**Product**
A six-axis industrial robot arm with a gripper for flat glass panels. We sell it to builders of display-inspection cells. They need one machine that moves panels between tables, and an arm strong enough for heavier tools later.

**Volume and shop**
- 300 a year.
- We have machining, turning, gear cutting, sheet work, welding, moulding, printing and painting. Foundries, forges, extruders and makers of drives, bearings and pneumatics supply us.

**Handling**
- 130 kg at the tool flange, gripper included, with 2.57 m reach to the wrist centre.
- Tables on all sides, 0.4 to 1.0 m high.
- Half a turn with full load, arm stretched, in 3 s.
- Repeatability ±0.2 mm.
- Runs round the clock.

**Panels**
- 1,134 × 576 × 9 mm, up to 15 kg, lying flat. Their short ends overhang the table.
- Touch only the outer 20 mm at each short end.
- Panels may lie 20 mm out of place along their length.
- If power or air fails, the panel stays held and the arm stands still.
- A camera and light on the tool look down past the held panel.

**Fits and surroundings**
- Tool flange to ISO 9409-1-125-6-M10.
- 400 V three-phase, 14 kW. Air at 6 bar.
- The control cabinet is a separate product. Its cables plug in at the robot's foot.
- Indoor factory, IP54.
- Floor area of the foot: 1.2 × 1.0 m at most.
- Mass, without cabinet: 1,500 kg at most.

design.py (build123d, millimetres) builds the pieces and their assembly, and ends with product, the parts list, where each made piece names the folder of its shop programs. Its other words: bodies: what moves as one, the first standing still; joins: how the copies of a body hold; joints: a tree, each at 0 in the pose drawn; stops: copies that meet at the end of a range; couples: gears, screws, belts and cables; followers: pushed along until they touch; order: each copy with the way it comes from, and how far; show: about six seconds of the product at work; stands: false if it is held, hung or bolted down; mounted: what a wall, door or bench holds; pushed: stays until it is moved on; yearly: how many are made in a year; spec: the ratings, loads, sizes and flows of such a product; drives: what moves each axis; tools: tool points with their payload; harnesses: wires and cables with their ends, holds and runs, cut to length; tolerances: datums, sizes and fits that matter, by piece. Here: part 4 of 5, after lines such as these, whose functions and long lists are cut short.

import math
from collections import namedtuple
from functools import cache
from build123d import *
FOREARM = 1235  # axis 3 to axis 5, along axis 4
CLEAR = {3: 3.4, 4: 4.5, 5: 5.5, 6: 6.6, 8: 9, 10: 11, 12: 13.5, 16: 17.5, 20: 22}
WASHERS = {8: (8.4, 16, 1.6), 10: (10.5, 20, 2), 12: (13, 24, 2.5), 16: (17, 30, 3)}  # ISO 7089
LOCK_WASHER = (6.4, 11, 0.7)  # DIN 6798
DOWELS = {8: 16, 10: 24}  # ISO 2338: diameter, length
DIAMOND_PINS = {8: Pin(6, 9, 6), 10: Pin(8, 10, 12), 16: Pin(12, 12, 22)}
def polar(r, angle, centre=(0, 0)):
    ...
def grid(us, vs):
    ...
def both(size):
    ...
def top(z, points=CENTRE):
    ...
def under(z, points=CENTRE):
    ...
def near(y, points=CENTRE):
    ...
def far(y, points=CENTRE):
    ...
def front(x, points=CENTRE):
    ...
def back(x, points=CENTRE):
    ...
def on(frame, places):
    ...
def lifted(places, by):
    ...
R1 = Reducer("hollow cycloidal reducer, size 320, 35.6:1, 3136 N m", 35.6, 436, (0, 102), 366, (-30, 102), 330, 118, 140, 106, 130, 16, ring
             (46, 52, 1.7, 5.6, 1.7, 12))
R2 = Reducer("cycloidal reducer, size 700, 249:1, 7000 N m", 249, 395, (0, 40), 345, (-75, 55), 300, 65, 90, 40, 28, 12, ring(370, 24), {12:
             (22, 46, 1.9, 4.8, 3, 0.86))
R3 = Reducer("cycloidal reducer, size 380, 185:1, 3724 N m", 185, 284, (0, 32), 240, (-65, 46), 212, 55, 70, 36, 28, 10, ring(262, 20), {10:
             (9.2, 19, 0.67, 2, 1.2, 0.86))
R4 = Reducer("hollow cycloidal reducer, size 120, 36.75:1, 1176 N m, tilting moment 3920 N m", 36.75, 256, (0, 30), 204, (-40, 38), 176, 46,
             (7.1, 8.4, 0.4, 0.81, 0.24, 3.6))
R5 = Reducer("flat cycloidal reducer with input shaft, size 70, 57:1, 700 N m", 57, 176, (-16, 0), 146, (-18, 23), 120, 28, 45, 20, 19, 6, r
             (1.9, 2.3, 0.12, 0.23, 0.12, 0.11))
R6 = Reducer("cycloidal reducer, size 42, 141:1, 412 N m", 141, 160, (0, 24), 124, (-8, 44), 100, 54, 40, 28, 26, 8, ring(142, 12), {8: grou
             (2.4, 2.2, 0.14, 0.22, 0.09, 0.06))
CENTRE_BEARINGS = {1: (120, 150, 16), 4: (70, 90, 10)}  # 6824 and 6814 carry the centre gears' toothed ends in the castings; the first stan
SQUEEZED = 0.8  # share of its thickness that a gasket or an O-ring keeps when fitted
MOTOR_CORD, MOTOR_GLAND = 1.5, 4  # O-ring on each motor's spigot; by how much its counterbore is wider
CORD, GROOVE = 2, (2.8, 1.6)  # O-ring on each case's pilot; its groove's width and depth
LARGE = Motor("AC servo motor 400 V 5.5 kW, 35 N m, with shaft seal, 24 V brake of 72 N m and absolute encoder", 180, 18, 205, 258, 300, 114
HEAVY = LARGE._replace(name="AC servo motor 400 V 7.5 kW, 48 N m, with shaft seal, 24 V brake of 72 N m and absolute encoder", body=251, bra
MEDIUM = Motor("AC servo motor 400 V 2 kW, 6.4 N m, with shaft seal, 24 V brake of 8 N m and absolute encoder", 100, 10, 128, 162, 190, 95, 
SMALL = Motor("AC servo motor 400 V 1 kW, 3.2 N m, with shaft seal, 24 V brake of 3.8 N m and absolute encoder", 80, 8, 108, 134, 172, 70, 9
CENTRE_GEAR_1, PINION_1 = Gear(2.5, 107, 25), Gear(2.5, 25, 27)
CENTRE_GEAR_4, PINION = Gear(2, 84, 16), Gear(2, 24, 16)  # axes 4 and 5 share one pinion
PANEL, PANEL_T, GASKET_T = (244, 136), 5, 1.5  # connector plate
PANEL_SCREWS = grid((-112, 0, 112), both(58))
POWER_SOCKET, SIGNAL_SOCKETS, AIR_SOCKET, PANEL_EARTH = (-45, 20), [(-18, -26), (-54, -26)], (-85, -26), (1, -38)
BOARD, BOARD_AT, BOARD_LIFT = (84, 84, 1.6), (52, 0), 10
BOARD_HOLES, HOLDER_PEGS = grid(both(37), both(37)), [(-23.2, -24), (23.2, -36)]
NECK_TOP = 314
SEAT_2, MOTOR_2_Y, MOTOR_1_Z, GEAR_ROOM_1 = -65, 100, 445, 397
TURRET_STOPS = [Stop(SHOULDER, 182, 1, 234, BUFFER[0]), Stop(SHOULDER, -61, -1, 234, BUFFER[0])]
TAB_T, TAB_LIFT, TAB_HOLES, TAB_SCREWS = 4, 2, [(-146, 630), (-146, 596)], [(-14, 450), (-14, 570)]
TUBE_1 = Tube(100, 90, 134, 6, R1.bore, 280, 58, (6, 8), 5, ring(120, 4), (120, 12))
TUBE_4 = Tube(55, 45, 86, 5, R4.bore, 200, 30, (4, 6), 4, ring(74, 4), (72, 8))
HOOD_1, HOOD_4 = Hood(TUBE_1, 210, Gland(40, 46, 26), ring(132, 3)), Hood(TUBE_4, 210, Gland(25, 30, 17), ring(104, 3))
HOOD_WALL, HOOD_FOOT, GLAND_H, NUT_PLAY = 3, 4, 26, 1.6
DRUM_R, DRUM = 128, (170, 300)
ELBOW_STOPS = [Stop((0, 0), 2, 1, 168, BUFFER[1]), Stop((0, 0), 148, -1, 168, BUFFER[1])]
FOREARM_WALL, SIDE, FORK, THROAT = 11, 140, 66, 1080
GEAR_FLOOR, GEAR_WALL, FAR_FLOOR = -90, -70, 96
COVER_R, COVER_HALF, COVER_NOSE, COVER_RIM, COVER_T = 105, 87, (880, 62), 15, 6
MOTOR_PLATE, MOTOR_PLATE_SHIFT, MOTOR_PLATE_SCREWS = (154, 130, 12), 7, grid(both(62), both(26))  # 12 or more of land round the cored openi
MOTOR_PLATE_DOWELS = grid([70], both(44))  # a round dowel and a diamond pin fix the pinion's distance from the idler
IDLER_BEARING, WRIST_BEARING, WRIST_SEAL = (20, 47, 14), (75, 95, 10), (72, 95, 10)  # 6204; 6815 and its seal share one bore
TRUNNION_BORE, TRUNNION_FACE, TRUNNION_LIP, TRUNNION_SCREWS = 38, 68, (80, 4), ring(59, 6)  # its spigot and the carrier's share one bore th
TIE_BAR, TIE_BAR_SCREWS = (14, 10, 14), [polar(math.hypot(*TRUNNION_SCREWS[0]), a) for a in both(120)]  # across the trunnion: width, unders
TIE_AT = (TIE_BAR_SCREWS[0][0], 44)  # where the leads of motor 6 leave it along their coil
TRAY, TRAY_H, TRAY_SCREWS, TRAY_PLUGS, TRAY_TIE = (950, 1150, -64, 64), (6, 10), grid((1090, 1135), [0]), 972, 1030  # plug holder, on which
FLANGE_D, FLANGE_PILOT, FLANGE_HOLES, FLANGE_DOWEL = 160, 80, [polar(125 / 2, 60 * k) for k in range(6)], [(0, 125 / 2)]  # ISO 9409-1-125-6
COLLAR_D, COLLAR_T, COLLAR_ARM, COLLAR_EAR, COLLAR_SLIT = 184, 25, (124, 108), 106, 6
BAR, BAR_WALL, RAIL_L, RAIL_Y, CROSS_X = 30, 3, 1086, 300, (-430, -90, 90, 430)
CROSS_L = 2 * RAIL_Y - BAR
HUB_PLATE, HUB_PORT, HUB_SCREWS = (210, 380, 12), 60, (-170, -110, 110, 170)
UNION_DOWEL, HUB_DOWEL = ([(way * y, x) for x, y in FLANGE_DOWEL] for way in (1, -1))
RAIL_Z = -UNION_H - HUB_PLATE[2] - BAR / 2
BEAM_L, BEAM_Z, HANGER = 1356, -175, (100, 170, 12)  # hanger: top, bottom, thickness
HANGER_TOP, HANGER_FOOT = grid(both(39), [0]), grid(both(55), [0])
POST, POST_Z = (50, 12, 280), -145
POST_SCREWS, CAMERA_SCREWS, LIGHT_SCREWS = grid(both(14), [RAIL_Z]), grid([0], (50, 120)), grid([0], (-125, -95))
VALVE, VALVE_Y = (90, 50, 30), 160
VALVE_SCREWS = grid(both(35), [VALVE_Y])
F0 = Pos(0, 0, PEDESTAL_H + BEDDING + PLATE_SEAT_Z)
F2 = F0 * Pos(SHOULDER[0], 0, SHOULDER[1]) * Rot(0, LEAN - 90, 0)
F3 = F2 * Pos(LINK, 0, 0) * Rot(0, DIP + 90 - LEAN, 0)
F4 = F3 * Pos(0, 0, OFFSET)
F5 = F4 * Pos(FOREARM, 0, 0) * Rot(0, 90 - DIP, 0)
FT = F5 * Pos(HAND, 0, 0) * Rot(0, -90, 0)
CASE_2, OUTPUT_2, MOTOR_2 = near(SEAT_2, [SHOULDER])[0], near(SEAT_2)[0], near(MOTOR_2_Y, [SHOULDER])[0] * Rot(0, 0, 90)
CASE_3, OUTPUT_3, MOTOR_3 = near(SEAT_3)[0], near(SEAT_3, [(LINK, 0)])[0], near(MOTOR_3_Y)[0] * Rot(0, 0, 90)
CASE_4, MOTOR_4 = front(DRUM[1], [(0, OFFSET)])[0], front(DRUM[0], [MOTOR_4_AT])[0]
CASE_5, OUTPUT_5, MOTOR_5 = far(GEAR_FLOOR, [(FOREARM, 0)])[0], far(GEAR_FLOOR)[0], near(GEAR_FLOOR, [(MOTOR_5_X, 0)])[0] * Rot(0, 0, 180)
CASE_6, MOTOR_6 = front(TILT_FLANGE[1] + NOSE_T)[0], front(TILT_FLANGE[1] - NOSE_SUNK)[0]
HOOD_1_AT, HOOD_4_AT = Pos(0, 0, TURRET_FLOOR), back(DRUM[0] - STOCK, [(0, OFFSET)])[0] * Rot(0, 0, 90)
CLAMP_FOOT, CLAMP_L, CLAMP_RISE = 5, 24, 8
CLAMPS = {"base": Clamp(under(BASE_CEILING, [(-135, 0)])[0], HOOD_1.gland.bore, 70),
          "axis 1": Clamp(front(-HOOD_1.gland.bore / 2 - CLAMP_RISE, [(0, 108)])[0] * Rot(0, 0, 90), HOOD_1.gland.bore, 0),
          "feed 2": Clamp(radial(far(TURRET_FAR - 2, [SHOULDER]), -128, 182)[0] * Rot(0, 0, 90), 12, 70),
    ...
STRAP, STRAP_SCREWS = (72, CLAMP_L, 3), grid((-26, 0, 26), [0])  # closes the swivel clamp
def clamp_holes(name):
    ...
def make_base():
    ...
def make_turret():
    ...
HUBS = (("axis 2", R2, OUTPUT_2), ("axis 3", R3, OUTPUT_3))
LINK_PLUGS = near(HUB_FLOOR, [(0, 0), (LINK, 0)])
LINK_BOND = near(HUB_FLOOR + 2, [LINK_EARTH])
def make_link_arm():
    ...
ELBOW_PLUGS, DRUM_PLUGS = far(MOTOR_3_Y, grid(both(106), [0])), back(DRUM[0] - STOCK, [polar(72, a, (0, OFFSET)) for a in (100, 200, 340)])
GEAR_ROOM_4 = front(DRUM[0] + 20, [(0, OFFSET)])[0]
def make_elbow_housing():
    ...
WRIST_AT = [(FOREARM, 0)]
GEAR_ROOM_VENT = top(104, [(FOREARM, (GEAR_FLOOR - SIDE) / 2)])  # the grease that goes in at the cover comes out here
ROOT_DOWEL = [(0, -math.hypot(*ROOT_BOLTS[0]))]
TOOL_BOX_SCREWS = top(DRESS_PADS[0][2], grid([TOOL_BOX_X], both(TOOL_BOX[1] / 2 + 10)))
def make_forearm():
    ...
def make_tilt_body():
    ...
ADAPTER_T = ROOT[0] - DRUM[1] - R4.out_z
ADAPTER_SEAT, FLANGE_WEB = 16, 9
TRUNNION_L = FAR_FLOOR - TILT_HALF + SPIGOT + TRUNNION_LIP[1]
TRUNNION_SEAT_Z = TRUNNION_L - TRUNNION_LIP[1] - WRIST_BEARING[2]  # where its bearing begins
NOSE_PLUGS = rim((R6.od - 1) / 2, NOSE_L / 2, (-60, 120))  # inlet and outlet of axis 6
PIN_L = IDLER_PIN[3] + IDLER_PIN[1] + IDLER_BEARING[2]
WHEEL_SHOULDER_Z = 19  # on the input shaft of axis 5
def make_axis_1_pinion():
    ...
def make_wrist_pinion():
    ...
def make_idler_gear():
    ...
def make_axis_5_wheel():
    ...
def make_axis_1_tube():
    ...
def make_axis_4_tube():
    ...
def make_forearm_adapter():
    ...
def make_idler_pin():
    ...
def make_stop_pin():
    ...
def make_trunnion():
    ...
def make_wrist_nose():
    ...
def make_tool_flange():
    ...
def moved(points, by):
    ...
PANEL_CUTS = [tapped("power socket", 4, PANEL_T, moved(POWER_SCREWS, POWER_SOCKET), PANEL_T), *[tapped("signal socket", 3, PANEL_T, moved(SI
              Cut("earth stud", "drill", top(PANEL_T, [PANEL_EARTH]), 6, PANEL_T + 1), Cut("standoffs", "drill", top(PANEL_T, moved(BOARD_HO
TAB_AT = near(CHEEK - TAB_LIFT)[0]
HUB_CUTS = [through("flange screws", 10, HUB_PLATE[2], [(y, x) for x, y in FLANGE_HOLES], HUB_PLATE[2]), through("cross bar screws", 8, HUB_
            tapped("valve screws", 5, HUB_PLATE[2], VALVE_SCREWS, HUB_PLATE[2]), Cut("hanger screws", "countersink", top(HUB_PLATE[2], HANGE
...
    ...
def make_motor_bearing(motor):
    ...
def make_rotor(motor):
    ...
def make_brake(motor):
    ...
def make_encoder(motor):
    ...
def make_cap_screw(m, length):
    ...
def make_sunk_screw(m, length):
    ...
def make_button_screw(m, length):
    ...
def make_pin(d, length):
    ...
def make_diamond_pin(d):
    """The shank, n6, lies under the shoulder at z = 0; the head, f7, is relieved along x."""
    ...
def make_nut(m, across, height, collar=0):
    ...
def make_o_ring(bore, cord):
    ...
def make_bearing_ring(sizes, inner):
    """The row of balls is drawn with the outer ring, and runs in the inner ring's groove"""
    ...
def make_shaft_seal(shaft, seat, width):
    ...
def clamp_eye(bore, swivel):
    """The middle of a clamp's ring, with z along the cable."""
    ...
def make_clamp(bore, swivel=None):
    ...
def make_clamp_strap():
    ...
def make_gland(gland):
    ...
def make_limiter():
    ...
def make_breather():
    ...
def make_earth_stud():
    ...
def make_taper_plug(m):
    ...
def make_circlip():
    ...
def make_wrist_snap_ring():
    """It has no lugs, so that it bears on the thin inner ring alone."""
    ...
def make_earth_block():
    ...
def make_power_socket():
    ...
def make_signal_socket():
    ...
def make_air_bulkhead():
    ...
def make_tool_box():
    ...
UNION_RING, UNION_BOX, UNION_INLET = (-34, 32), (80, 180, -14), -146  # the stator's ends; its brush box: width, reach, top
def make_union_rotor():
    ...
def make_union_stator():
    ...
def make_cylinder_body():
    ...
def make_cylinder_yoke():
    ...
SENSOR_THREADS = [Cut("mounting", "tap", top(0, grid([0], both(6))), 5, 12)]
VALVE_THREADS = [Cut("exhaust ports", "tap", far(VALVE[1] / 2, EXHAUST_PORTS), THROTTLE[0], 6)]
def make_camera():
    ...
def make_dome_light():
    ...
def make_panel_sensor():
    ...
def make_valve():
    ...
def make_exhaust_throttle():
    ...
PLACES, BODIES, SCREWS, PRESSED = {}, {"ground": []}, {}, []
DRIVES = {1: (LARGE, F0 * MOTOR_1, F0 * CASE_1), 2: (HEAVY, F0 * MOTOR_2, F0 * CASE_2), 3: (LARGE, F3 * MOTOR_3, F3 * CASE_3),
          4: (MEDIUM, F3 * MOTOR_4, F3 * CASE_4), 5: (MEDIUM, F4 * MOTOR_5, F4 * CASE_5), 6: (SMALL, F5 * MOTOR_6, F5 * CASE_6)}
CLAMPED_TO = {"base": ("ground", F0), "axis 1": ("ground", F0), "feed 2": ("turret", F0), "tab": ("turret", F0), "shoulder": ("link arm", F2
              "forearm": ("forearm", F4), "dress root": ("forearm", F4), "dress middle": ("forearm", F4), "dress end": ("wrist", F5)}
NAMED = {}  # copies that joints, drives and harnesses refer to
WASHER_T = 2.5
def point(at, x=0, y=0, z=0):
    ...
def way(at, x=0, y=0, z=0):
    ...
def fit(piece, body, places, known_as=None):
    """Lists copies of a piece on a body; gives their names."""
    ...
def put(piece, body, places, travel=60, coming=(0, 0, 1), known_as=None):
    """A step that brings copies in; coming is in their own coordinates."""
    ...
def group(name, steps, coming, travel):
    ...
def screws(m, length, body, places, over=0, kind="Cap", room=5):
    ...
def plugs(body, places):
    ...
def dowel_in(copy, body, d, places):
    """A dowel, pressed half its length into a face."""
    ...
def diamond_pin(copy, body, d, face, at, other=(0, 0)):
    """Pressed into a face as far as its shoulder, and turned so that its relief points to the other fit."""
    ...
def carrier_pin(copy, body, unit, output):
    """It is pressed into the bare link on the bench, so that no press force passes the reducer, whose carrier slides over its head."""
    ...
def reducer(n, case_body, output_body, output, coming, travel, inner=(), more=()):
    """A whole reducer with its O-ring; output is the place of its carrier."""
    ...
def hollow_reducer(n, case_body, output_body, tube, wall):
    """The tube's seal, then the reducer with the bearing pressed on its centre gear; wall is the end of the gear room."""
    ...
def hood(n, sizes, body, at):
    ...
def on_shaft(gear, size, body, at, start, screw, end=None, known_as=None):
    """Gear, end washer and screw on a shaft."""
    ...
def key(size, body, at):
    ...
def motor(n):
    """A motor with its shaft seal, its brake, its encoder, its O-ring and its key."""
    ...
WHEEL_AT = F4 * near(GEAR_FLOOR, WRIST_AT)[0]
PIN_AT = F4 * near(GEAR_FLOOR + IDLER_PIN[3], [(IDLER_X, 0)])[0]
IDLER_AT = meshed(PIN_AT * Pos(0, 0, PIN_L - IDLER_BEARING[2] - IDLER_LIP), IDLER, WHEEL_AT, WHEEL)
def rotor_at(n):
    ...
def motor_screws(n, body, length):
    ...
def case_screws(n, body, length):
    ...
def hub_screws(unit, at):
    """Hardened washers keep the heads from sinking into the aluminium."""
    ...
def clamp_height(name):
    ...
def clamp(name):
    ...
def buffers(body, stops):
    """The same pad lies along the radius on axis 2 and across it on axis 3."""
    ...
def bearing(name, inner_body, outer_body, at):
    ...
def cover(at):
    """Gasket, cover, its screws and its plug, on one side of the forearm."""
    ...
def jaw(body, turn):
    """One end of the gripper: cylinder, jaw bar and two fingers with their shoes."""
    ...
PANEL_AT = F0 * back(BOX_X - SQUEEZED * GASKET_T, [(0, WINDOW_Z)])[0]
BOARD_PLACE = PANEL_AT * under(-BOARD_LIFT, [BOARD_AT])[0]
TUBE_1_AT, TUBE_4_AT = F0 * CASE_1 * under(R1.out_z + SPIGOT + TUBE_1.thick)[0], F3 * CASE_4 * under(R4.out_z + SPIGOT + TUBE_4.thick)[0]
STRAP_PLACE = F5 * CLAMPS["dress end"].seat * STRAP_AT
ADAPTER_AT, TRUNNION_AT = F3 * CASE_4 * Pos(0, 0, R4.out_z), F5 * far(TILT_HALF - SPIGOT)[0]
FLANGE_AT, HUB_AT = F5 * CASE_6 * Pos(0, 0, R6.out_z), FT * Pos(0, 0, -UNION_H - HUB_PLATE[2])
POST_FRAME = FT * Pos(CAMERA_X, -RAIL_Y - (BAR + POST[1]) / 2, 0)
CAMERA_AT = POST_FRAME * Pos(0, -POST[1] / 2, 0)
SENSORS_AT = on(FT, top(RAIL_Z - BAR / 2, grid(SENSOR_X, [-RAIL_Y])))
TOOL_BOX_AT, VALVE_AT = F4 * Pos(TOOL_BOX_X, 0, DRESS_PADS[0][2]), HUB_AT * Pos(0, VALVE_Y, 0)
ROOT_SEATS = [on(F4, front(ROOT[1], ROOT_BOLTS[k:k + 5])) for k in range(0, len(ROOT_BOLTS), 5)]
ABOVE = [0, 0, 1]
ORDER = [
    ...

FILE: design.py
    *buffers("turret", TURRET_STOPS),
    *clamp("feed 2"),
    *group("cable plate", [put("Cable plate", "turret", [F0 * TAB_AT]), *clamp("tab"), put("Lock nut", "turret", [F0 * at * under(-TAB_T)[0] for at in clamp_holes("tab")], 15)], [0, -1, 0], 60),
    screws(8, 16, "turret", on(F0 * TAB_AT, top(TAB_T, TAB_SCREWS)), kind="Button"),
    *group("link", [put("Link arm", "link arm", [F2]), *[carrier_pin("Link arm-1", "link arm", unit, F2 * at) for _, unit, at in HUBS]], [0, -1, 0], 120),
    *hub_screws(R2, OUTPUT_2),
    # axes 3 and 4 are built on the bench
    *group("elbow", [
        put("Elbow housing", "elbow", [F3]),
        *reducer(3, "elbow", "link arm", F2 * OUTPUT_3, 1, 130),
        case_screws(3, "elbow", 55),
        *plugs("elbow", on(F3, ELBOW_PLUGS)),
        *group("motor 3", motor(3) + on_shaft("Axis 3 input gear", LARGE, "rotor 3", rotor_at(3), 0, 45, INPUT_L), [0, 1, 0], 200),
        motor_screws(3, "elbow", 40),
        put("Taper plug", "elbow", on(F3, DRUM_PLUGS), 15),
        *hollow_reducer(4, "elbow", "forearm", TUBE_4, F3 * GEAR_ROOM_4),
        case_screws(4, "elbow", 50),
        *group("motor 4", motor(4) + on_shaft("Wrist pinion", MEDIUM, "rotor 4", rotor_at(4), SHOULDER_Z, 16), way(F3, -1), 70),
        motor_screws(4, "elbow", 25),
        put("Axis 4 tube", "forearm", [TUBE_4_AT], TUBE_4.length + 10, (0, 0, -1)),
        screws(TUBE_4.screw, 12, "forearm", on(TUBE_4_AT, under(0, TUBE_4.holes))),
        *hood(4, HOOD_4, "elbow", F3 * HOOD_4_AT),
        *group("adapter", [put("Forearm adapter", "forearm", [ADAPTER_AT]), carrier_pin("Forearm adapter-1", "forearm", R4, F3 * CASE_4),
                           dowel_in("Forearm adapter-1", "forearm", 10, on(ADAPTER_AT, top(ADAPTER_T, ROOT_DOWEL)))], way(F3, 1), 60),
        screws(12, 35, "forearm", on(ADAPTER_AT, top(ADAPTER_SEAT, R4.out_holes[12]))),
        *buffers("elbow", ELBOW_STOPS),
        *clamp("bay"),
        *clamp("elbow")], [0, 1, 0], 100),
    *hub_screws(R3, OUTPUT_3),
    screws(8, 16, "link arm", on(F2, LINK_PLUGS), kind="Button"),
    put("Lock washer", "link arm", on(F2, LINK_BOND), 20),
    screws(6, 16, "link arm", on(F2, LINK_BOND), LOCK_WASHER[2] + 1),  # on the earth wire's ring
    *clamp("shoulder"),
    *clamp("link"),
    # forearm and wrist
    *group("pinned forearm", [put("Forearm", "forearm", [F4]), dowel_in("Forearm-1", "forearm", 8, on(F4 * MOTOR_5, top(0, MOTOR_PLATE_DOWELS[:1]))),
                              diamond_pin("Forearm-1", "forearm", 8, F4 * MOTOR_5, *MOTOR_PLATE_DOWELS[::-1])], way(F4, 1), 40),
    *[put("Washer M8", "forearm", quarter, 45) for quarter in ROOT_SEATS],
    *[screws(8, 45, "forearm", quarter, WASHERS[8][2]) for quarter in ROOT_SEATS],
    put("Wrist seal", "forearm", on(F4, far(FORK + 3, WRIST_AT)), 80),
    {"group": "hand", "steps": [
        put("Tilt body", "wrist", [F5]),
        carrier_pin("Tilt body-1", "wrist", R5, F5 * OUTPUT_5),
        *group("motor 6", [*motor(6), *on_shaft("Axis 6 input gear", SMALL, "rotor 6", rotor_at(6), 0, 12), put("Wrist nose", "wrist", [F5 * MOTOR_6]), motor_screws(6, "wrist", 16)], way(F5, 1), 180),
        *reducer(6, "wrist", "tool", F5 * CASE_6, 1, 50),
        case_screws(6, "wrist", 55),
        *[put("Small taper plug", "wrist", lifted([F5 * MOTOR_6 * at], -0.5), 15) for at in NOSE_PLUGS],
        put("Hose collar", "wrist", [F5 * CASE_6], 70),
        screws(8, 45, "wrist", on(F5 * CASE_6, COLLAR_CUTS[2].places)),
        *group("flange", [put("Tool flange", "tool", [FLANGE_AT]), carrier_pin("Tool flange-1", "tool", R6, F5 * CASE_6)], way(F5, 1), 60),
        screws(8, 20, "tool", on(FLANGE_AT, top(FLANGE_WEB, R6.out_holes[8])))]},
    {"put": ["@hand"], "path": [[0, DIAMOND_PINS[8].hole / 2, 0], [190 * v for v in way(F5, 1)]]},  # it slides in nearer to the far leg, so that its pin passes the near one
    *reducer(5, "forearm", "wrist", F5 * OUTPUT_5, -1, 100, fit("Axis 5 input shaft", "wheel 5", [WHEEL_AT])),
    screws(10, 55, "wrist", on(F5 * OUTPUT_5, under(stages(R5)[0], R5.out_holes[10]))),
    # on the bench, the trunnion is pressed into its bearing and takes the snap ring over a sleeve that guards the seal's track; the outer ring slides into the fork
    *group("trunnion", [bearing("Wrist bearing", "wrist", "forearm", F4 * far(FAR_FLOOR - WRIST_BEARING[2], WRIST_AT)[0]), put("Trunnion", "wrist", [TRUNNION_AT]),
                        put("Wrist snap ring", "wrist", on(TRUNNION_AT, under(TRUNNION_SEAT_Z)), 40)], [0, 1, 0], 90),
    screws(6, 50, "wrist", on(TRUNNION_AT, top(TRUNNION_L, TRUNNION_SCREWS))),
    case_screws(5, "forearm", 30),  # last, once the far bearing has lined the case up
    put("Tie bar", "wrist", on(TRUNNION_AT, top(TRUNNION_L))),
    screws(5, 25, "wrist", on(TRUNNION_AT, top(TRUNNION_L, TIE_BAR_SCREWS)), TIE_BAR[2], "Sunk"),
    *group("motor 5", [*motor(5), *on_shaft("Wrist pinion", MEDIUM, "rotor 5", rotor_at(5), SHOULDER_Z, 16), put("Motor plate", "forearm", [F4 * MOTOR_5]), motor_screws(5, "forearm", 20)], [0, -1, 0], 250),
    screws(6, 25, "forearm", on(F4 * MOTOR_5, top(MOTOR_PLATE[2], MOTOR_PLATE_SCREWS))),
    key(MEDIUM, "wheel 5", WHEEL_AT),
    *on_shaft("Axis 5 wheel", MEDIUM, "wheel 5", WHEEL_AT, WHEEL_SHOULDER_Z, 16),
    *group("idler", [put("Idler gear", "idler", [IDLER_AT]), bearing("Idler bearing", "forearm", "idler", PIN_AT * Pos(0, 0, PIN_L - IDLER_BEARING[2])),
                     put("Idler circlip", "idler", on(PIN_AT, top(PIN_L)), 20), put("Idler pin", "forearm", [PIN_AT], coming=(0, 0, -1))], [0, -1, 0], 70),
    put("Idler washer", "forearm", on(PIN_AT, top(PIN_L))),
    screws(8, 65, "forearm", on(PIN_AT, top(PIN_L)), WASHER_T, "Button"),
    *clamp("forearm"),
    put("Plug holder", "forearm", on(F4, far(FAR_FLOOR))),
    screws(6, 25, "forearm", on(F4, far(FAR_FLOOR + TRAY_H[1], TRAY_SCREWS)), kind="Sunk"),
    # the harness is drawn in, then the connector plate, the tool box and the covers close
    put("Connector gasket", "ground", on(PANEL_AT, top(-SQUEEZED * GASKET_T))),
    *group("connector plate", [
        put("Connector plate", "ground", [PANEL_AT]),
        put("Standoff", "ground", on(PANEL_AT, under(PANEL_T, moved(BOARD_HOLES, BOARD_AT))), 20, (0, 0, -1)),
        put("Earth stud", "ground", on(PANEL_AT, under(PANEL_T, [PANEL_EARTH])), 20, (0, 0, -1)),
        put("Lock washer", "ground", on(PANEL_AT, under(0, [PANEL_EARTH])), 20),
        put("Lock nut", "ground", on(PANEL_AT, under(-LOCK_WASHER[2] - 1, [PANEL_EARTH])), 20),  # on the earth wire's ring
        put("Encoder board", "ground", [BOARD_PLACE]),
        screws(3, 8, "ground", on(BOARD_PLACE, top(BOARD[2], BOARD_HOLES))),
        put("Power socket", "ground", on(PANEL_AT, top(PANEL_T, [POWER_SOCKET]))),
        screws(4, 8, "ground", on(PANEL_AT, PANEL_CUTS[0].places), 4),
        *[put(name, "ground", [PANEL_AT * at]) for name, at in zip(("Signal socket", "Tool socket"), top(PANEL_T, SIGNAL_SOCKETS))],
        screws(3, 8, "ground", on(PANEL_AT, PANEL_CUTS[1].places + PANEL_CUTS[2].places), 3),
        put("Air bulkhead", "ground", on(PANEL_AT, top(PANEL_T, [AIR_SOCKET]))),
        put("Bulkhead nut", "ground", on(PANEL_AT, under(0, [AIR_SOCKET])), 20)], [-1, 0, 0], 60),
    screws(6, 16, "ground", on(PANEL_AT, top(PANEL_T, PANEL_SCREWS))),
    put("Tool box", "forearm", [TOOL_BOX_AT]),
    screws(6, 16, "forearm", on(F4, TOOL_BOX_SCREWS), CLAMP_FOOT),
    *cover(F4 * near(-SIDE)[0]),
    *cover(F4 * far(SIDE)[0]),
    put("Taper plug", "forearm", on(F4, GEAR_ROOM_VENT), 15),  # once the grease is in: each gear room is filled to 80%, and the air above takes up its expansion
    # on site: dress pack and gripper
    *clamp("dress root"),
    *clamp("dress middle"),
    *clamp("dress end"),
    put("Clamp strap", "wrist", [STRAP_PLACE], 20),
    screws(6, 12, "wrist", on(STRAP_PLACE, top(STRAP[2], STRAP_SCREWS))),
    *group("union", [{"put": fit("Union rotor", "tool", [FT]) + fit("Union stator", "wrist", [FT])}, diamond_pin("Union rotor-1", "tool", 10, FT, *UNION_DOWEL)], [0, 0, -1], 60),
    put("Spacer 20", "wrist", on(FT, top(UNION_RING[1], [(0, COLLAR_EAR)])), 40, (0, 1, 0)),
    screws(6, 40, "wrist", on(FT, under(UNION_RING[1] - 8, [(0, COLLAR_EAR)]))),
    *group("gripper", [
        put("Hub plate", "tool", [HUB_AT]),
        diamond_pin("Hub plate-1", "tool", 10, HUB_AT * Pos(0, 0, HUB_PLATE[2]), *HUB_DOWEL),
        put("Cross bar", "tool", [FT * Pos(x, 0, RAIL_Z) * Rot(0, 0, 90) for x in CROSS_X[1:3]], coming=(0, 0, -1)),
        screws(8, 25, "tool", on(HUB_AT, HUB_CUTS[1].places)),
        put("Rail", "tool", [FT * Rot(0, 0, turn) * Pos(0, -RAIL_Y, RAIL_Z) for turn in (0, 180)]),
        put("Cross bar", "tool", [FT * Pos(x, 0, RAIL_Z) * Rot(0, 0, 90) for x in CROSS_X[::3]]),
        *[screws(6, 16, "tool", on(FT * Pos(0, 0, RAIL_Z), face(y, RAIL_SCREWS)), BAR_WALL, room=BAR) for face, y in zip((near, far), both(CROSS_L / 2))],
        *jaw("right jaw", 0),
        *jaw("left jaw", 180),
        *group("valve", [put("Valve", "tool", [VALVE_AT]), put("Exhaust throttle", "tool", on(VALVE_AT, VALVE_THREADS[0].places), 15)], [0, 0, -1], 60),
        screws(5, 40, "tool", on(HUB_AT, under(-VALVE[2], VALVE_SCREWS))),
        put("Hanger", "tool", on(FT, near(HANGER[2] / 2, [(0, BEAM_Z + BAR / 2)])), coming=(0, -1, 0)),
        screws(6, 25, "tool", on(HUB_AT, top(HUB_PLATE[2], HANGER_TOP)), kind="Sunk"),
        put("Camera post", "tool", [POST_FRAME * POST_AT]),
        screws(6, 12, "tool", on(POST_FRAME, far(POST[1] / 2, POST_SCREWS)), BAR_WALL, room=BAR),
        put("Camera", "tool", [CAMERA_AT], coming=(0, -1, 0)),
        put("Dome light", "tool", [CAMERA_AT], 120, (0, -1, 0)),
        screws(5, 20, "tool", on(CAMERA_AT, far(POST[1], CAMERA_SCREWS + LIGHT_SCREWS))),
        put("Panel sensor", "tool", SENSORS_AT, coming=(0, 1, 0)),
        screws(5, 12, "tool", [at for sensor in SENSORS_AT for at in on(sensor, SENSOR_THREADS[0].places)], BAR_WALL, room=BAR)], [0, 0, -1], 40),
    screws(10, 65, "tool", on(HUB_AT, under(0, [(y, x) for x, y in FLANGE_HOLES]))),
    put("Guard beam", "tool", on(FT, top(BEAM_Z)), 100, (0, 0, -1)),
    screws(6, 16, "tool", on(FT, under(BEAM_Z + BAR / 2, HANGER_FOOT)), BAR_WALL, room=BAR),
]


def copies(piece, shape):
    return [at * shape for at in PLACES[piece]]


if __name__ == "__main__":
    assembly = Compound(children=[
        *copies("Pedestal sole", make_pedestal_sole()),  # Pedestal sole
        *copies("Pedestal side", make_pedestal_side()),  # Pedestal side
        *copies("Pedestal end", make_pedestal_end()),  # Pedestal end
        *copies("Pedestal top", make_pedestal_top()),  # Pedestal top
        *copies("Plate bedding", make_plate_bedding()),  # Plate bedding
        *copies("Mounting plate", make_mounting_plate()),  # Mounting plate
        *copies("Breather drain", make_breather()),  # Breather drain
        *copies("Foot dowel", make_pin(16, 32)),  # Foot dowel
        *copies("Diamond pin 16", make_diamond_pin(16)),  # Diamond pin 16
        *copies("Diamond pin 10", make_diamond_pin(10)),  # Diamond pin 10
        *copies("Diamond pin 8", make_diamond_pin(8)),  # Diamond pin 8
        *copies("Foot seal", make_foot_seal()),  # Foot seal
        *copies("Turret", make_turret()),  # Turret
        *copies("Axis 1 tube seal", make_shaft_seal(TUBE_1.od, *TUBE_1.seal)),  # Axis 1 tube seal
        *copies("Axis 1 centre gear", make_centre_gear(R1, CENTRE_GEAR_1, NECK_TOP - MOTOR_1_Z + LARGE.shaft.length - CENTRE_GEAR_1.width, CENTRE_BEARINGS[1], NECK_TOP - GEAR_ROOM_1)),  # Axis 1 centre gear

        *copies("Axis 1 reducer case", make_reducer_case(R1)),  # Axis 1 reducer case
        *copies("Axis 1 main bearing", make_main_bearing(R1)),  # Axis 1 main bearing
        *copies("Axis 1 output seal", make_output_seal(R1)),  # Axis 1 output seal
        *copies("Axis 1 carrier", make_reducer_carrier(R1)),  # Axis 1 carrier
        *copies("Axis 1 cycloid disc", make_cycloid_disc(R1)),  # Axis 1 cycloid disc
        *copies("Axis 1 crankshaft", make_crankshaft(R1)),  # Axis 1 crankshaft
        *copies("Axis 1 O-ring", make_o_ring(R1.pilot - 2 * GROOVE[1], CORD)),  # Axis 1 O-ring
        *copies("Axis 1 tube", make_axis_1_tube()),  # Axis 1 tube
        *copies("Axis 1 carrier bearing", make_carrier_bearing(R1)),  # Axis 1 carrier bearing
        *copies("Axis 1 gear bearing inner ring", make_bearing_ring(CENTRE_BEARINGS[1], True)),  # Axis 1 gear bearing inner ring
        *copies("Axis 1 gear bearing outer ring", make_bearing_ring(CENTRE_BEARINGS[1], False)),  # Axis 1 gear bearing outer ring
        *copies("Axis 1 hood", make_axis_1_hood()),  # Axis 1 hood
        *copies("Compression limiter", make_limiter()),  # Compression limiter
        *copies("Gland M40", make_gland(HOOD_1.gland)),  # Gland M40
        *copies("Gland nut M40", make_nut(*HOOD_1.gland[:2], 6)),  # Gland nut M40
        *copies("Base", make_base()),  # Base
        *copies("Stop dog", make_stop_dog()),  # Stop dog
        *copies("Stop pin", make_stop_pin()),  # Stop pin
        *copies("Stop slide", make_stop_slide()),  # Stop slide
        *copies("Stop buffer", make_stop_buffer()),  # Stop buffer
        *copies("Stop cover", make_stop_cover()),  # Stop cover
        *copies("Zero pointer", make_zero_pointer()),  # Zero pointer
        *copies("Clamp bracket", make_clamp_bracket()),  # Clamp bracket
        *copies("Spacer 70", make_ring(CLEAR[6], 14, 70)),  # Spacer 70
        *copies("Spacer 75", make_ring(CLEAR[6], 14, 75)),  # Spacer 75
        *copies("Cable clamp 12", make_clamp(12)),  # Cable clamp 12
        *copies("Cable clamp 26", make_clamp(26)),  # Cable clamp 26
        *copies("Earth block", make_earth_block()),  # Earth block
        *copies("Spacer 20", make_ring(CLEAR[6], 14, 20)),  # Spacer 20
        *copies("Cable clamp 36", make_clamp(36)),  # Cable clamp 36
        *copies("Large motor housing", make_motor_housing(LARGE)),  # Large motor housing
        *copies("Large stator", make_stator(LARGE)),  # Large stator
        *copies("Large motor bearing", make_motor_bearing(LARGE)),  # Large motor bearing
        *copies("Large motor seal", make_motor_seal(LARGE)),  # Large motor seal
        *copies("Large brake", make_brake(LARGE)),  # Large brake
        *copies("Large encoder", make_encoder(LARGE)),  # Large encoder
        *copies("Large rotor", make_rotor(LARGE)),  # Large rotor
        *copies("Large motor O-ring", make_o_ring(round(LARGE.spigot), MOTOR_CORD)),  # Large motor O-ring
        *copies("Large key", make_key(LARGE.shaft)),  # Large key
        *copies("Large end washer", make_ring(CLEAR[LARGE.shaft.screw], LARGE.shaft.washer, WASHER_T)),  # Large end washer
        *copies("Axis 1 pinion", make_axis_1_pinion()),  # Axis 1 pinion
        *copies("Axis 2 reducer case", make_reducer_case(R2)),  # Axis 2 reducer case
        *copies("Axis 2 main bearing", make_main_bearing(R2)),  # Axis 2 main bearing
        *copies("Axis 2 output seal", make_output_seal(R2)),  # Axis 2 output seal
        *copies("Axis 2 carrier", make_reducer_carrier(R2)),  # Axis 2 carrier
        *copies("Axis 2 cycloid disc", make_cycloid_disc(R2)),  # Axis 2 cycloid disc
        *copies("Axis 2 crankshaft", make_crankshaft(R2)),  # Axis 2 crankshaft
        *copies("Axis 2 O-ring", make_o_ring(R2.pilot - 2 * GROOVE[1], CORD)),  # Axis 2 O-ring
        *copies("Heavy motor housing", make_motor_housing(HEAVY)),  # Heavy motor housing
        *copies("Heavy stator", make_stator(HEAVY)),  # Heavy stator
        *copies("Heavy motor bearing", make_motor_bearing(HEAVY)),  # Heavy motor bearing
        *copies("Heavy motor seal", make_motor_seal(HEAVY)),  # Heavy motor seal
        *copies("Heavy brake", make_brake(HEAVY)),  # Heavy brake
        *copies("Heavy encoder", make_encoder(HEAVY)),  # Heavy encoder
        *copies("Heavy rotor", make_rotor(HEAVY)),  # Heavy rotor
        *copies("Axis 2 input gear", make_input_gear(R2, LARGE.shaft)),  # Axis 2 input gear
        *copies("Grease plug", make_button_screw(10, 12)),  # Grease plug
        *copies("Buffer pad", make_buffer_pad()),  # Buffer pad
        *copies("Cable plate", make_cable_plate()),  # Cable plate
        *copies("Cable clamp 44", make_clamp(44)),  # Cable clamp 44
        *copies("Lock nut", make_nut(6, 10, 5.2, 1.8)),  # Lock nut
        *copies("Link arm", make_link_arm()),  # Link arm
        *copies("Washer M12", make_ring(*WASHERS[12])),  # Washer M12
        *copies("Washer M16", make_ring(*WASHERS[16])),  # Washer M16
        *copies("Elbow housing", make_elbow_housing()),  # Elbow housing
        *copies("Axis 3 reducer case", make_reducer_case(R3)),  # Axis 3 reducer case
        *copies("Axis 3 main bearing", make_main_bearing(R3)),  # Axis 3 main bearing
        *copies("Axis 3 output seal", make_output_seal(R3)),  # Axis 3 output seal
        *copies("Axis 3 carrier", make_reducer_carrier(R3)),  # Axis 3 carrier
        *copies("Axis 3 cycloid disc", make_cycloid_disc(R3)),  # Axis 3 cycloid disc
        *copies("Axis 3 crankshaft", make_crankshaft(R3)),  # Axis 3 crankshaft
        *copies("Axis 3 O-ring", make_o_ring(R3.pilot - 2 * GROOVE[1], CORD)),  # Axis 3 O-ring
        *copies("Axis 3 input gear", make_input_gear(R3, LARGE.shaft)),  # Axis 3 input gear
        *copies("Axis 4 tube seal", make_shaft_seal(TUBE_4.od, *TUBE_4.seal)),  # Axis 4 tube seal
        *copies("Taper plug", make_taper_plug(8)),  # Taper plug
        *copies("Axis 4 centre gear", make_centre_gear(R4, CENTRE_GEAR_4, DRUM[0] - DRUM[1] + MEDIUM.shaft.length - CENTRE_GEAR_4.width, CENTRE_BEARINGS[4], GEAR_ROOM_4.position.X - DRUM[1])),  # Axis 4 centre gear
        *copies("Axis 4 reducer case", make_reducer_case(R4)),  # Axis 4 reducer case
        *copies("Axis 4 main bearing", make_main_bearing(R4)),  # Axis 4 main bearing
        *copies("Axis 4 output seal", make_output_seal(R4)),  # Axis 4 output seal
        *copies("Axis 4 carrier", make_reducer_carrier(R4)),  # Axis 4 carrier
        *copies("Axis 4 cycloid disc", make_cycloid_disc(R4)),  # Axis 4 cycloid disc
        *copies("Axis 4 crankshaft", make_crankshaft(R4)),  # Axis 4 crankshaft
        *copies("Axis 4 O-ring", make_o_ring(R4.pilot - 2 * GROOVE[1], CORD)),  # Axis 4 O-ring
        *copies("Medium motor housing", make_motor_housing(MEDIUM)),  # Medium motor housing
        *copies("Medium stator", make_stator(MEDIUM)),  # Medium stator
        *copies("Medium motor bearing", make_motor_bearing(MEDIUM)),  # Medium motor bearing
        *copies("Medium motor seal", make_motor_seal(MEDIUM)),  # Medium motor seal
        *copies("Medium brake", make_brake(MEDIUM)),  # Medium brake
        *copies("Medium encoder", make_encoder(MEDIUM)),  # Medium encoder
        *copies("Medium rotor", make_rotor(MEDIUM)),  # Medium rotor
        *copies("Medium motor O-ring", make_o_ring(round(MEDIUM.spigot), MOTOR_CORD)),  # Medium motor O-ring
        *copies("Medium key", make_key(MEDIUM.shaft)),  # Medium key
        *copies("Medium end washer", make_ring(CLEAR[MEDIUM.shaft.screw], MEDIUM.shaft.washer, WASHER_T)),  # Medium end washer
        *copies("Wrist pinion", make_wrist_pinion()),  # Wrist pinion
        *copies("Axis 4 tube", make_axis_4_tube()),  # Axis 4 tube
        *copies("Axis 4 carrier bearing", make_carrier_bearing(R4)),  # Axis 4 carrier bearing
        *copies("Axis 4 gear bearing inner ring", make_bearing_ring(CENTRE_BEARINGS[4], True)),  # Axis 4 gear bearing inner ring
        *copies("Axis 4 gear bearing outer ring", make_bearing_ring(CENTRE_BEARINGS[4], False)),  # Axis 4 gear bearing outer ring
        *copies("Axis 4 hood", make_axis_4_hood()),  # Axis 4 hood
        *copies("Gland M25", make_gland(HOOD_4.gland)),  # Gland M25
        *copies("Gland nut M25", make_nut(*HOOD_4.gland[:2], 6)),  # Gland nut M25
        *copies("Forearm adapter", make_forearm_adapter()),  # Forearm adapter
        *copies("Washer M10", make_ring(*WASHERS[10])),  # Washer M10
        *copies("Spacer 50", make_ring(CLEAR[6], 14, 50)),  # Spacer 50
        *copies("Clamp plate", make_clamp_plate()),  # Clamp plate
        *copies("Forearm", make_forearm()),  # Forearm
        *copies("Washer M8", make_ring(*WASHERS[8])),  # Washer M8
        *copies("Wrist seal", make_shaft_seal(*WRIST_SEAL)),  # Wrist seal
        *copies("Wrist bearing inner ring", make_bearing_ring(WRIST_BEARING, True)),  # Wrist bearing inner ring
        *copies("Wrist bearing outer ring", make_bearing_ring(WRIST_BEARING, False)),  # Wrist bearing outer ring
        *copies("Tilt body", make_tilt_body()),  # Tilt body
        *copies("Small motor housing", make_motor_housing(SMALL)),  # Small motor housing
        *copies("Small stator", make_stator(SMALL)),  # Small stator
        *copies("Small motor bearing", make_motor_bearing(SMALL)),  # Small motor bearing
        *copies("Small motor seal", make_motor_seal(SMALL)),  # Small motor seal
        *copies("Small brake", make_brake(SMALL)),  # Small brake
        *copies("Small encoder", make_encoder(SMALL)),  # Small encoder
        *copies("Small rotor", make_rotor(SMALL)),  # Small rotor
        *copies("Small motor O-ring", make_o_ring(round(SMALL.spigot), MOTOR_CORD)),  # Small motor O-ring
        *copies("Small key", make_key(SMALL.shaft)),  # Small key
        *copies("Small end washer", make_ring(CLEAR[SMALL.shaft.screw], SMALL.shaft.washer, WASHER_T)),  # Small end washer
        *copies("Axis 6 input gear", make_input_gear(R6, SMALL.shaft)),  # Axis 6 input gear
        *copies("Wrist nose", make_wrist_nose()),  # Wrist nose
        *copies("Small taper plug", make_taper_plug(6)),  # Small taper plug
        *copies("Wrist dowel", make_pin(8, DOWELS[8])),  # Wrist dowel
        *copies("Axis 6 reducer case", make_reducer_case(R6)),  # Axis 6 reducer case
        *copies("Axis 6 main bearing", make_main_bearing(R6)),  # Axis 6 main bearing
        *copies("Axis 6 output seal", make_output_seal(R6)),  # Axis 6 output seal
        *copies("Axis 6 carrier", make_reducer_carrier(R6)),  # Axis 6 carrier
        *copies("Axis 6 cycloid disc", make_cycloid_disc(R6)),  # Axis 6 cycloid disc
        *copies("Axis 6 crankshaft", make_crankshaft(R6)),  # Axis 6 crankshaft
        *copies("Axis 6 O-ring", make_o_ring(R6.pilot - 2 * GROOVE[1], CORD)),  # Axis 6 O-ring
        *copies("Hose collar", make_hose_collar()),  # Hose collar
        *copies("Tool flange", make_tool_flange()),  # Tool flange
        *copies("Axis 5 input shaft", make_input_shaft()),  # Axis 5 input shaft
        *copies("Axis 5 reducer case", make_reducer_case(R5)),  # Axis 5 reducer case
        *copies("Axis 5 main bearing", make_main_bearing(R5)),  # Axis 5 main bearing
        *copies("Axis 5 output seal", make_output_seal(R5)),  # Axis 5 output seal
        *copies("Axis 5 carrier", make_reducer_carrier(R5)),  # Axis 5 carrier
        *copies("Axis 5 cycloid disc", make_cycloid_disc(R5)),  # Axis 5 cycloid disc
        *copies("Axis 5 crankshaft", make_crankshaft(R5)),  # Axis 5 crankshaft
        *copies("Axis 5 O-ring", make_o_ring(R5.pilot - 2 * GROOVE[1], CORD)),  # Axis 5 O-ring
        *copies("Trunnion", make_trunnion()),  # Trunnion
        *copies("Wrist snap ring", make_wrist_snap_ring()),  # Wrist snap ring
        *copies("Tie bar", make_tie_bar()),  # Tie bar
        *copies("Motor plate", make_motor_plate()),  # Motor plate
        *copies("Axis 5 wheel", make_axis_5_wheel()),  # Axis 5 wheel
        *copies("Idler gear", make_idler_gear()),  # Idler gear
        *copies("Idler bearing inner ring", make_bearing_ring(IDLER_BEARING, True)),  # Idler bearing inner ring
        *copies("Idler bearing outer ring", make_bearing_ring(IDLER_BEARING, False)),  # Idler bearing outer ring
        *copies("Idler circlip", make_circlip()),  # Idler circlip
        *copies("Idler pin", make_idler_pin()),  # Idler pin
        *copies("Idler washer", make_ring(CLEAR[8], 27, WASHER_T)),  # Idler washer
        *copies("Cable clamp 17", make_clamp(17)),  # Cable clamp 17
        *copies("Plug holder", make_plug_holder()),  # Plug holder
        *copies("Tool box", make_tool_box()),  # Tool box
        *copies("Connector gasket", make_connector_gasket()),  # Connector gasket
        *copies("Connector plate", make_connector_plate()),  # Connector plate
        *copies("Standoff", make_ring(3, 4.2, PANEL_T + BOARD_LIFT)),  # Standoff
        *copies("Earth stud", make_earth_stud()),  # Earth stud
        *copies("Lock washer", make_ring(*LOCK_WASHER)),  # Lock washer
        *copies("Encoder board", make_encoder_board()),  # Encoder board
        *copies("Power socket", make_power_socket()),  # Power socket
        *copies("Signal socket", make_signal_socket()),  # Signal socket
        *copies("Tool socket", make_signal_socket()),  # Tool socket
        *copies("Air bulkhead", make_air_bulkhead()),  # Air bulkhead
        *copies("Bulkhead nut", make_nut(12, 18, 6)),  # Bulkhead nut
        *copies("Cover gasket", make_cover_gasket()),  # Cover gasket
        *copies("Forearm cover", make_forearm_cover()),  # Forearm cover
        *copies("Cover plug", make_button_screw(6, COVER_T)),  # Cover plug
        *copies("Cable clamp 54", make_clamp(54)),  # Cable clamp 54
        *copies("Swivel clamp", make_clamp(*CLAMPS["dress end"][1::2])),  # Swivel clamp
        *copies("Clamp strap", make_clamp_strap()),  # Clamp strap
        *copies("Flange dowel", make_pin(10, DOWELS[10])),  # Flange dowel
        *copies("Union rotor", make_union_rotor()),  # Union rotor
        *copies("Union stator", make_union_stator()),  # Union stator
        *copies("Hub plate", make_hub_plate()),  # Hub plate
        *copies("Cross bar", make_cross_bar()),  # Cross bar
        *copies("Rail", make_rail()),  # Rail
        *copies("Cylinder body", make_cylinder_body()),  # Cylinder body
        *copies("Cylinder yoke", make_cylinder_yoke()),  # Cylinder yoke
        *copies("Jaw bar", make_jaw_bar()),  # Jaw bar
        *copies("Finger", make_finger()),  # Finger
        *copies("Finger shoe", make_finger_shoe()),  # Finger shoe
        *copies("Shoe pad", make_shoe_pad()),  # Shoe pad
        *copies("Valve", make_valve()),  # Valve
        *copies("Exhaust throttle", make_exhaust_throttle()),  # Exhaust throttle
        *copies("Hanger", make_hanger()),  # Hanger
        *copies("Camera post", make_camera_post()),  # Camera post
        *copies("Camera", make_camera()),  # Camera
        *copies("Dome light", make_dome_light()),  # Dome light
        *copies("Panel sensor", make_panel_sensor()),  # Panel sensor
        *copies("Guard beam", make_guard_beam()),  # Guard beam
        *copies("Button screw M8x16", make_button_screw(8, 16)),  # Button screw M8x16
        *copies("Button screw M8x65", make_button_screw(8, 65)),  # Button screw M8x65
        *copies("Cap screw M3x8", make_cap_screw(3, 8)),  # Cap screw M3x8
        *copies("Cap screw M4x8", make_cap_screw(4, 8)),  # Cap screw M4x8
        *copies("Cap screw M4x12", make_cap_screw(4, 12)),  # Cap screw M4x12
        *copies("Cap screw M5x12", make_cap_screw(5, 12)),  # Cap screw M5x12
        *copies("Cap screw M5x16", make_cap_screw(5, 16)),  # Cap screw M5x16
        *copies("Cap screw M5x20", make_cap_screw(5, 20)),  # Cap screw M5x20
        *copies("Cap screw M5x40", make_cap_screw(5, 40)),  # Cap screw M5x40
        *copies("Cap screw M6x12", make_cap_screw(6, 12)),  # Cap screw M6x12
        *copies("Cap screw M6x16", make_cap_screw(6, 16)),  # Cap screw M6x16
        *copies("Cap screw M6x20", make_cap_screw(6, 20)),  # Cap screw M6x20
        *copies("Cap screw M6x25", make_cap_screw(6, 25)),  # Cap screw M6x25
        *copies("Cap screw M6x30", make_cap_screw(6, 30)),  # Cap screw M6x30
        *copies("Cap screw M6x35", make_cap_screw(6, 35)),  # Cap screw M6x35
        *copies("Cap screw M6x40", make_cap_screw(6, 40)),  # Cap screw M6x40
        *copies("Cap screw M6x50", make_cap_screw(6, 50)),  # Cap screw M6x50
        *copies("Cap screw M6x85", make_cap_screw(6, 85)),  # Cap screw M6x85
        *copies("Cap screw M6x90", make_cap_screw(6, 90)),  # Cap screw M6x90
        *copies("Cap screw M8x20", make_cap_screw(8, 20)),  # Cap screw M8x20
        *copies("Cap screw M8x25", make_cap_screw(8, 25)),  # Cap screw M8x25
        *copies("Cap screw M8x30", make_cap_screw(8, 30)),  # Cap screw M8x30
        *copies("Cap screw M8x45", make_cap_screw(8, 45)),  # Cap screw M8x45
        *copies("Cap screw M8x55", make_cap_screw(8, 55)),  # Cap screw M8x55
        *copies("Cap screw M10x40", make_cap_screw(10, 40)),  # Cap screw M10x40
        *copies("Cap screw M10x50", make_cap_screw(10, 50)),  # Cap screw M10x50
        *copies("Cap screw M10x55", make_cap_screw(10, 55)),  # Cap screw M10x55
        *copies("Cap screw M10x65", make_cap_screw(10, 65)),  # Cap screw M10x65
        *copies("Cap screw M12x35", make_cap_screw(12, 35)),  # Cap screw M12x35
        *copies("Cap screw M12x40", make_cap_screw(12, 40)),  # Cap screw M12x40
        *copies("Cap screw M12x55", make_cap_screw(12, 55)),  # Cap screw M12x55
        *copies("Cap screw M12x60", make_cap_screw(12, 60)),  # Cap screw M12x60
        *copies("Cap screw M16x50", make_cap_screw(16, 50)),  # Cap screw M16x50
        *copies("Cap screw M16x130", make_cap_screw(16, 130)),  # Cap screw M16x130
        *copies("Cap screw M16x140", make_cap_screw(16, 140)),  # Cap screw M16x140
        *copies("Cap screw M20x60", make_cap_screw(20, 60)),  # Cap screw M20x60
        *copies("Sunk screw M5x16", make_sunk_screw(5, 16)),  # Sunk screw M5x16
        *copies("Sunk screw M5x25", make_sunk_screw(5, 25)),  # Sunk screw M5x25
        *copies("Sunk screw M6x25", make_sunk_screw(6, 25)),  # Sunk screw M6x25
        *copies("Sunk screw M12x30", make_sunk_screw(12, 30)),  # Sunk screw M12x30
    ])

# ---------------------------------------------------------------- wiring
# The cabinet (drives, brake outputs, two-channel stop circuit that cuts the drives) is left out; its cables end at the connector plate.
# 400 V, three phases from each drive by the power socket, rated and peak: 21 and 39 A to motor 2, 11.5 and 29 A to motors 1 and 3, on its 40 A poles;
# 4.5 and 14 A to motors 4 and 5, 2.5 and 7 A to motor 6, on its 16 A poles. 24 V from each brake output, 1 A at most, by the same socket.
# Earth comes by the socket's leading earth contact: one of its terminals leads to the connector plate's stud, the other to a star point, and from there
# to each motor, which earths the link that carries it, and to a screw in the link arm. The base has its earth block.
# 5 V, 0.6 A and six data pairs: signal socket, encoder board, encoders. The screens end on the board, whose pillars earth them to the plate.
# 3.6 V from the board's cell keeps the encoders' turn counts; a capacitor keeps them for 20 minutes while the cell is changed with the power off.
# 24 V, 1.2 A, valve, pressure switch, sensors and camera link: tool socket (12 poles, so that no other plug fits), tool box, rotary union.
# The board's lamp is for service: with the connector plate drawn out, it shows that the 5 V fuse is whole.
# Air, 6 bar: bulkhead, tool box, rotary union, check valve, valve, both cylinders, which lock at their shut end until air opens them; it leaves by the valve's two throttles.
def end(copy, by, at, **more):
    return {"on": copy, "by": by, "at": point(at), "out": way(at, z=1), "row": way(at, 1), **more}


def hold(name):
    seat, bore, _, swivel = CLAMPS[name]
    at = CLAMPED_TO[name][1] * seat * Pos(0, 0, clamp_height(name)) * clamp_eye(bore, swivel)
    return {"by": NAMED[name], "at": point(at), "along": way(at, z=1)}


def in_gland(sizes, at):
    return {"by": f"Gland M{sizes.gland.m}-1", "at": point(at, z=sizes.length + GLAND_H / 2), "along": way(at, z=1)}


def tie(copy, frame, at, along):
    return {"tie": copy, "at": point(frame, *at), "along": way(frame, *along)}


def led(frame, *points):
    return [point(frame, *p) for p in points]


def motor_ends(n):
    size, at, _ = DRIVES[n]
    power, signal = on(at, motor_sockets(size))
    plug = {HEAVY: ("M40 6", "M12 8"), LARGE: ("M23 6", "M12 8"), MEDIUM: ("M17 6", "M8 8")}[size]
    angled = {1: {"exit": ABOVE}, 2: {"exit": way(F0, -1, -1), "row": way(F0, -1, 1)}, 3: {"exit": [0, -1, 0]}, 4: {"exit": way(F3, -1)}}.get(n, {})
    return {f"m{n}": end(NAMED[f"motor {n}"], plug[0], power, fitted_in_place=True, keyed=f"label M{n}", **angled),
            f"e{n}": end(NAMED[f"encoder {n}"], plug[1], signal, fitted_in_place=True, keyed=f"label E{n}", **angled)}


MOTOR_WIRE = "PTFE flex 600 V"
MOTOR_FEEDS = {1: (2.5, 11.5), 2: (6, 21), 3: (2.5, 11.5), 4: (0.75, 4.5), 5: (0.75, 4.5), 6: (0.5, 2.5)}  # mm2, amps without end


def motor_wires(n, feeds=None):
    """In the order of a six-pole motor plug, whose third pin is its leading earth; feeds are the pins that they come from."""
    (mm2, amps), brake = MOTOR_FEEDS[n], 0.5 if n == 2 else 0.34
    feeds = feeds or [f"power.{5 * n - 5 + k}" if k else "star.1" for k in (1, 2, 0, 4, 5, 3)]
    cores = [(f"M{n}U", f"{mm2} mm2 brown", amps), (f"M{n}V", f"{mm2} mm2 black", amps), ("PE", f"{mm2} mm2 green-yellow", 0),
             (f"BRAKE{n}", f"{brake} mm2 red", 1), (f"BRAKE{n}_0V", f"{brake} mm2 blue", 1), (f"M{n}W", f"{mm2} mm2 grey", amps)]
    return [[net, feed, f"m{n}.{k}", f"{size} {MOTOR_WIRE}", current] for k, (feed, (net, size, current)) in enumerate(zip(feeds, cores), 1)]


def earth_wire(a, b, mm2):
    return ["PE", f"{a}.1", f"{b}.1", f"{mm2} mm2 green-yellow {MOTOR_WIRE}"]


COLOURS = ("red", "black", "white", "green", "orange", "brown", "yellow", "blue", "grey", "pink", "violet", "white-green", "white-blue", "white-brown", "clear")
CABINET_PINS = ("+5V_IN", "GND", *(f"D{n}{pole}" for n in DRIVES for pole in "PN"), "SCREEN")
IO_NETS, CAMERA_NETS = ("+24V", "0V", "VALVE", "AIR_OK", "PANEL1", "PANEL2"), ("TXP", "TXN", "RXP", "RXN", "SCREEN")


def encoder_pins(n):
    return ("+5V", "GND", f"D{n}P", f"D{n}N", "VBAT", "GND", "SCREEN")


SCREENED = {5: 4.7, 7: 5.2}  # cores, diameter
M8_PINS = (1, 3, 4, 2)  # IEC 61076-2-104: +24 V, 0 V, first signal, second signal


def cable(a, b, nets, amps, d, first=(1, 1), standard=None):
    """first: the pins at which it begins; standard: the pins at its far end, where a standard sets them. The screen's drain wire has a pin of its own; a pair that carries over 1 A is thicker."""
    colours = ["clear" if net == "SCREEN" else COLOURS[k] + " 0.25 mm2" * (k < 2 and amps > 1) for k, net in enumerate(nets)]
    cores = [[net, str(first[0] + k), str(standard[k] if standard else first[1] + k), colours[k], amps if k < 2 else 0.02] for k, net in enumerate(nets)]
    return {"kind": f"{len(nets)}x0.14 {'screened robot cable, twisted pairs' if 'SCREEN' in nets else 'sensor cable'}", "d": d, "from": a, "to": b, "cores": cores}


def hose(a, b):
    return {"kind": "PU hose 6x4 red", "d": 6, "from": a, "to": b}


WRIST_PLUGS = {"m6": -15, "e6": 15}  # the leads of motor 6 meet the harness under the far cover
TRAY_TOP = FAR_FLOOR + TRAY_H[1]
WRIST_COIL = [polar(r, angle, (FOREARM, 0)) for r, angle in ((58, 180), (66, 90), (72, 0), (76, -80), (110, -150))]


def wrist_plug(name, face, mate):
    at = F4 * face(TRAY_PLUGS, [(TRAY_TOP + 7, WRIST_PLUGS[name])])[0]
    return end("Plug holder-1", "Mini-Fit 2x3" if name == "m6" else "Micro-Fit 2x4", at, mates=mate, keyed=f"label {name.upper()}")


# Tied on both sides of axis 5, the leads wind and unwind like a clock spring and aren't twisted
WRIST_LEADS = {
    "name": "Wrist leads", "after": "Connector gasket-1",
    "ends": {"m6": end(NAMED["encoder 6"], "lead", F5 * MOTOR_6 * motor_sockets(SMALL)[0], pitch=1), **{f"{name} plug": wrist_plug(name, front, f"Arm.{name}") for name in WRIST_PLUGS}},
    "holds": {"trunnion": tie("Tie bar-1", TRUNNION_AT, (*TIE_AT, TRUNNION_L + TIE_BAR[2] + 4), (1, 0, 0)), "tray": tie("Plug holder-1", F4, (TRAY_TIE, TRAY_TOP + 4, 0), (1, 0, 0))},
    "runs": [{"via": ["m6", 165, *led(TRUNNION_AT, (14, 0, TRUNNION_L), (16, 28, TRUNNION_L + 19)), "trunnion", 575, *led(F4, *[(x, 118, z) for x, z in WRIST_COIL]), "tray"], "cover": "braid"}, *[["tray", 55, f"{name} plug"] for name in WRIST_PLUGS]],
    "wires": motor_wires(6, [f"m6 plug.{k}" for k in range(1, 7)]), "cables": [cable("e6 plug", "m6", encoder_pins(6), 0.1, SCREENED[7], (1, 7))]}
FOREARM_COIL = [(440 + 52 * k, *polar(48, 90 * k)) for k in range(7)]  # a turn and a half round axis 4, which winds and unwinds with it
# In each gland the braid ends, and the wires, etched so that it bonds, are spread apart and cast in resin
ARM_HARNESS = {
    "name": "Arm", "after": "Connector gasket-1",
    "ends": {"power": end("Power socket-1", "heavy-duty 30", PANEL_AT * under(PANEL_T - 10, [POWER_SOCKET])[0], amps=40, mm2=6, fitted_in_place=True),
             **{f"earth contact {k}": end("Power socket-1", "ferrule", PANEL_AT * at) for k, at in enumerate(under(PANEL_T - 10, moved(grid(both(40), [0]), POWER_SOCKET)), 1)},
             "star": {"by": "splice", "at": point(F0, -205, -40, 108), "along": way(F0, 1, 0.4, -0.3)},
             "link earth": end("Link arm-1", "ring M6", F2 * LINK_BOND[0] * Plane((0, 0, LOCK_WASHER[2]), (0, 0, 1), (-1, 0, 0)).location),
             "earth": end("Earth stud-1", "ring M6", PANEL_AT * Plane((*PANEL_EARTH, -LOCK_WASHER[2]), (0, 0, -1), (0, 1, 0)).location),
             "base io": end("Tool socket-1", "solder", PANEL_AT * under(PANEL_T - 10, SIGNAL_SOCKETS)[1], pitch=1.6),
             "base air": end("Air bulkhead-1", "fitting", PANEL_AT * under(PANEL_T - 16, [AIR_SOCKET])[0]),
             "inner io": end("Tool box-1", "JST PH 12", TOOL_BOX_AT * under(0, [(0, 8)])[0], fitted_in_place=True),
             "inner air": end("Tool box-1", "fitting", TOOL_BOX_AT * under(0, [(0, -6)])[0]),
             **{f"j{n}": {"board": "Encoder board-1", "ref": f"J{n}", "fitted_in_place": True, "keyed": f"label E{n}"} for n in DRIVES},
             **{name: plug for n in range(1, 6) for name, plug in motor_ends(n).items()}, **{name: wrist_plug(name, back, f"Wrist leads.{name} plug") for name in WRIST_PLUGS}},
    "holds": {**{name: hold(name) for name in ("base", "axis 1", "feed 2", "tab", "shoulder", "link", "elbow", "bay", "forearm")}, "turret": in_gland(HOOD_1, F0 * HOOD_1_AT), "drum": in_gland(HOOD_4, F3 * HOOD_4_AT),
              "sleeve end": {"at": point(F0 * HOOD_1_AT, z=HOOD_1.length + GLAND_H + 10), "along": ABOVE}},
    "runs": [{"via": ["power", 260, "base"], "cover": "braid"}, ["base io", 330, "base"], ["base air", 330, "base"], *[[f"j{n}", 315, "base"] for n in DRIVES],  # slack to draw the plate out and change the cell
             ["earth contact 1", 190, "star", 100, "base"], ["earth contact 2", 65, "earth"], ["shoulder", 215, *led(F2, (25, -245, 55), (15, -195, 95)), "link earth"],
             {"via": ["base", 175, *led(F0, (-45, 0, 52), (-10, 0, 64)), "axis 1"], "cover": "braid"},
             {"via": ["axis 1", 580, *led(F0, (0, 0, 200), (12, 0, 400)), "turret"], "cover": "braid"},  # all of it lies along axis 1 and shares the twist
             {"via": ["turret", 410, *led(F0, (-20, 10, 755), (-90, 70, 795), (-140, 150, 740)), "m1"], "cover": "sleeve"},
             ["turret", 435, *led(F0, (-10, 10, 780), (-70, 70, 850), (-125, 150, 815)), "e1"],
             {"via": ["turret", 300, *led(F0, (10, 40, 755), (80, 115, 780)), "feed 2"], "cover": "sleeve"}, {"via": ["feed 2", 230, "m2"], "cover": "sleeve"}, ["feed 2", 355, "e2"],
             {"via": ["turret", 23, "sleeve end"], "cover": "sleeve"},
             {"via": ["sleeve end", 425, *led(F0, (-12, -22, 765), (-42, -75, 795), (-76, -132, 760), (-91, -157, 675)), "tab"], "cover": "grey conduit 27"},
             {"via": ["tab", 680, *led(F0, (-75, -195, 480), (15, -290, 440), (135, -300, 564), (201, -285, 643)), "shoulder"], "cover": "grey conduit 33"},
             {"via": ["shoulder", 910, *led(F2, (200, -235, 10), (800, -218, 0)), "link"], "cover": "grey conduit 27"},
             {"via": ["link", 615, *led(F3, (22, -220, 0), (60, -230, 69), (132, -230, 140), (204, -220, 189), (255, -190, 215)), "elbow"], "cover": "grey conduit 27"},
             {"via": ["elbow", 295, *led(F3, (112, -105, 332), (75, -25, 290)), "bay"], "cover": "grey conduit 27"},
             {"via": ["bay", 320, "m3"], "cover": "sleeve"}, ["bay", 440, "e3"], {"via": ["bay", 265, "m4"], "cover": "sleeve"}, ["bay", 225, "e4"],
             {"via": ["bay", 285, *led(F3, (-70, 35, 275), (-135, 40, 240)), "drum"], "cover": "sleeve"},  # turns into axis 4 behind the elbow
             {"via": ["drum", 1120, *led(F4, (160, 0, 0), (370, 0, 0), *FOREARM_COIL), "forearm"], "cover": "braid"},
             ["forearm", 48, "m5"], ["forearm", 128, "e5"],
             *[{"via": ["forearm", 160, *led(F4, (905, 70, z)), name], "cover": "braid"} for name, z in WRIST_PLUGS.items()],
             *[["forearm", 660, *led(F4, (915, -10, 15), (860, -48, 48), (720, -25, 25), (540, -25, 15)), name] for name in ("inner io", "inner air")]],  # slack to plug the tool box in before it is screwed down
    "wires": [*[wire for n in DRIVES for wire in motor_wires(n)], earth_wire("earth contact 1", "star", 6), earth_wire("earth contact 2", "earth", 6), earth_wire("star", "link earth", 2.5)],
    "cables": [*[cable(f"j{n}", f"e{n}", encoder_pins(n), 0.1, SCREENED[7]) for n in DRIVES], hose("base air", "inner air"),
               cable("base io", "inner io", (*IO_NETS, "SCREEN"), 1.2, SCREENED[7]), cable("base io", "inner io", CAMERA_NETS, 0.02, SCREENED[5], (8, 8))]}
BOARD_HARNESS = {
    "name": "Encoder link", "after": "Bulkhead nut-1",
    "ends": {"board": {"board": "Encoder board-1", "ref": "J7"}, "socket": end("Signal socket-1", "solder", PANEL_AT * under(PANEL_T - 10, SIGNAL_SOCKETS)[0], pitch=1.2)},
    "runs": [{"via": ["board", 90, "socket"], "cover": "twisted"}],
    "wires": [[net, f"board.{k + 1}", f"socket.{k + 1}", f"AWG26 {COLOURS[k]}", 0.6 if k < 2 else 0.02] for k, net in enumerate(CABINET_PINS)]}
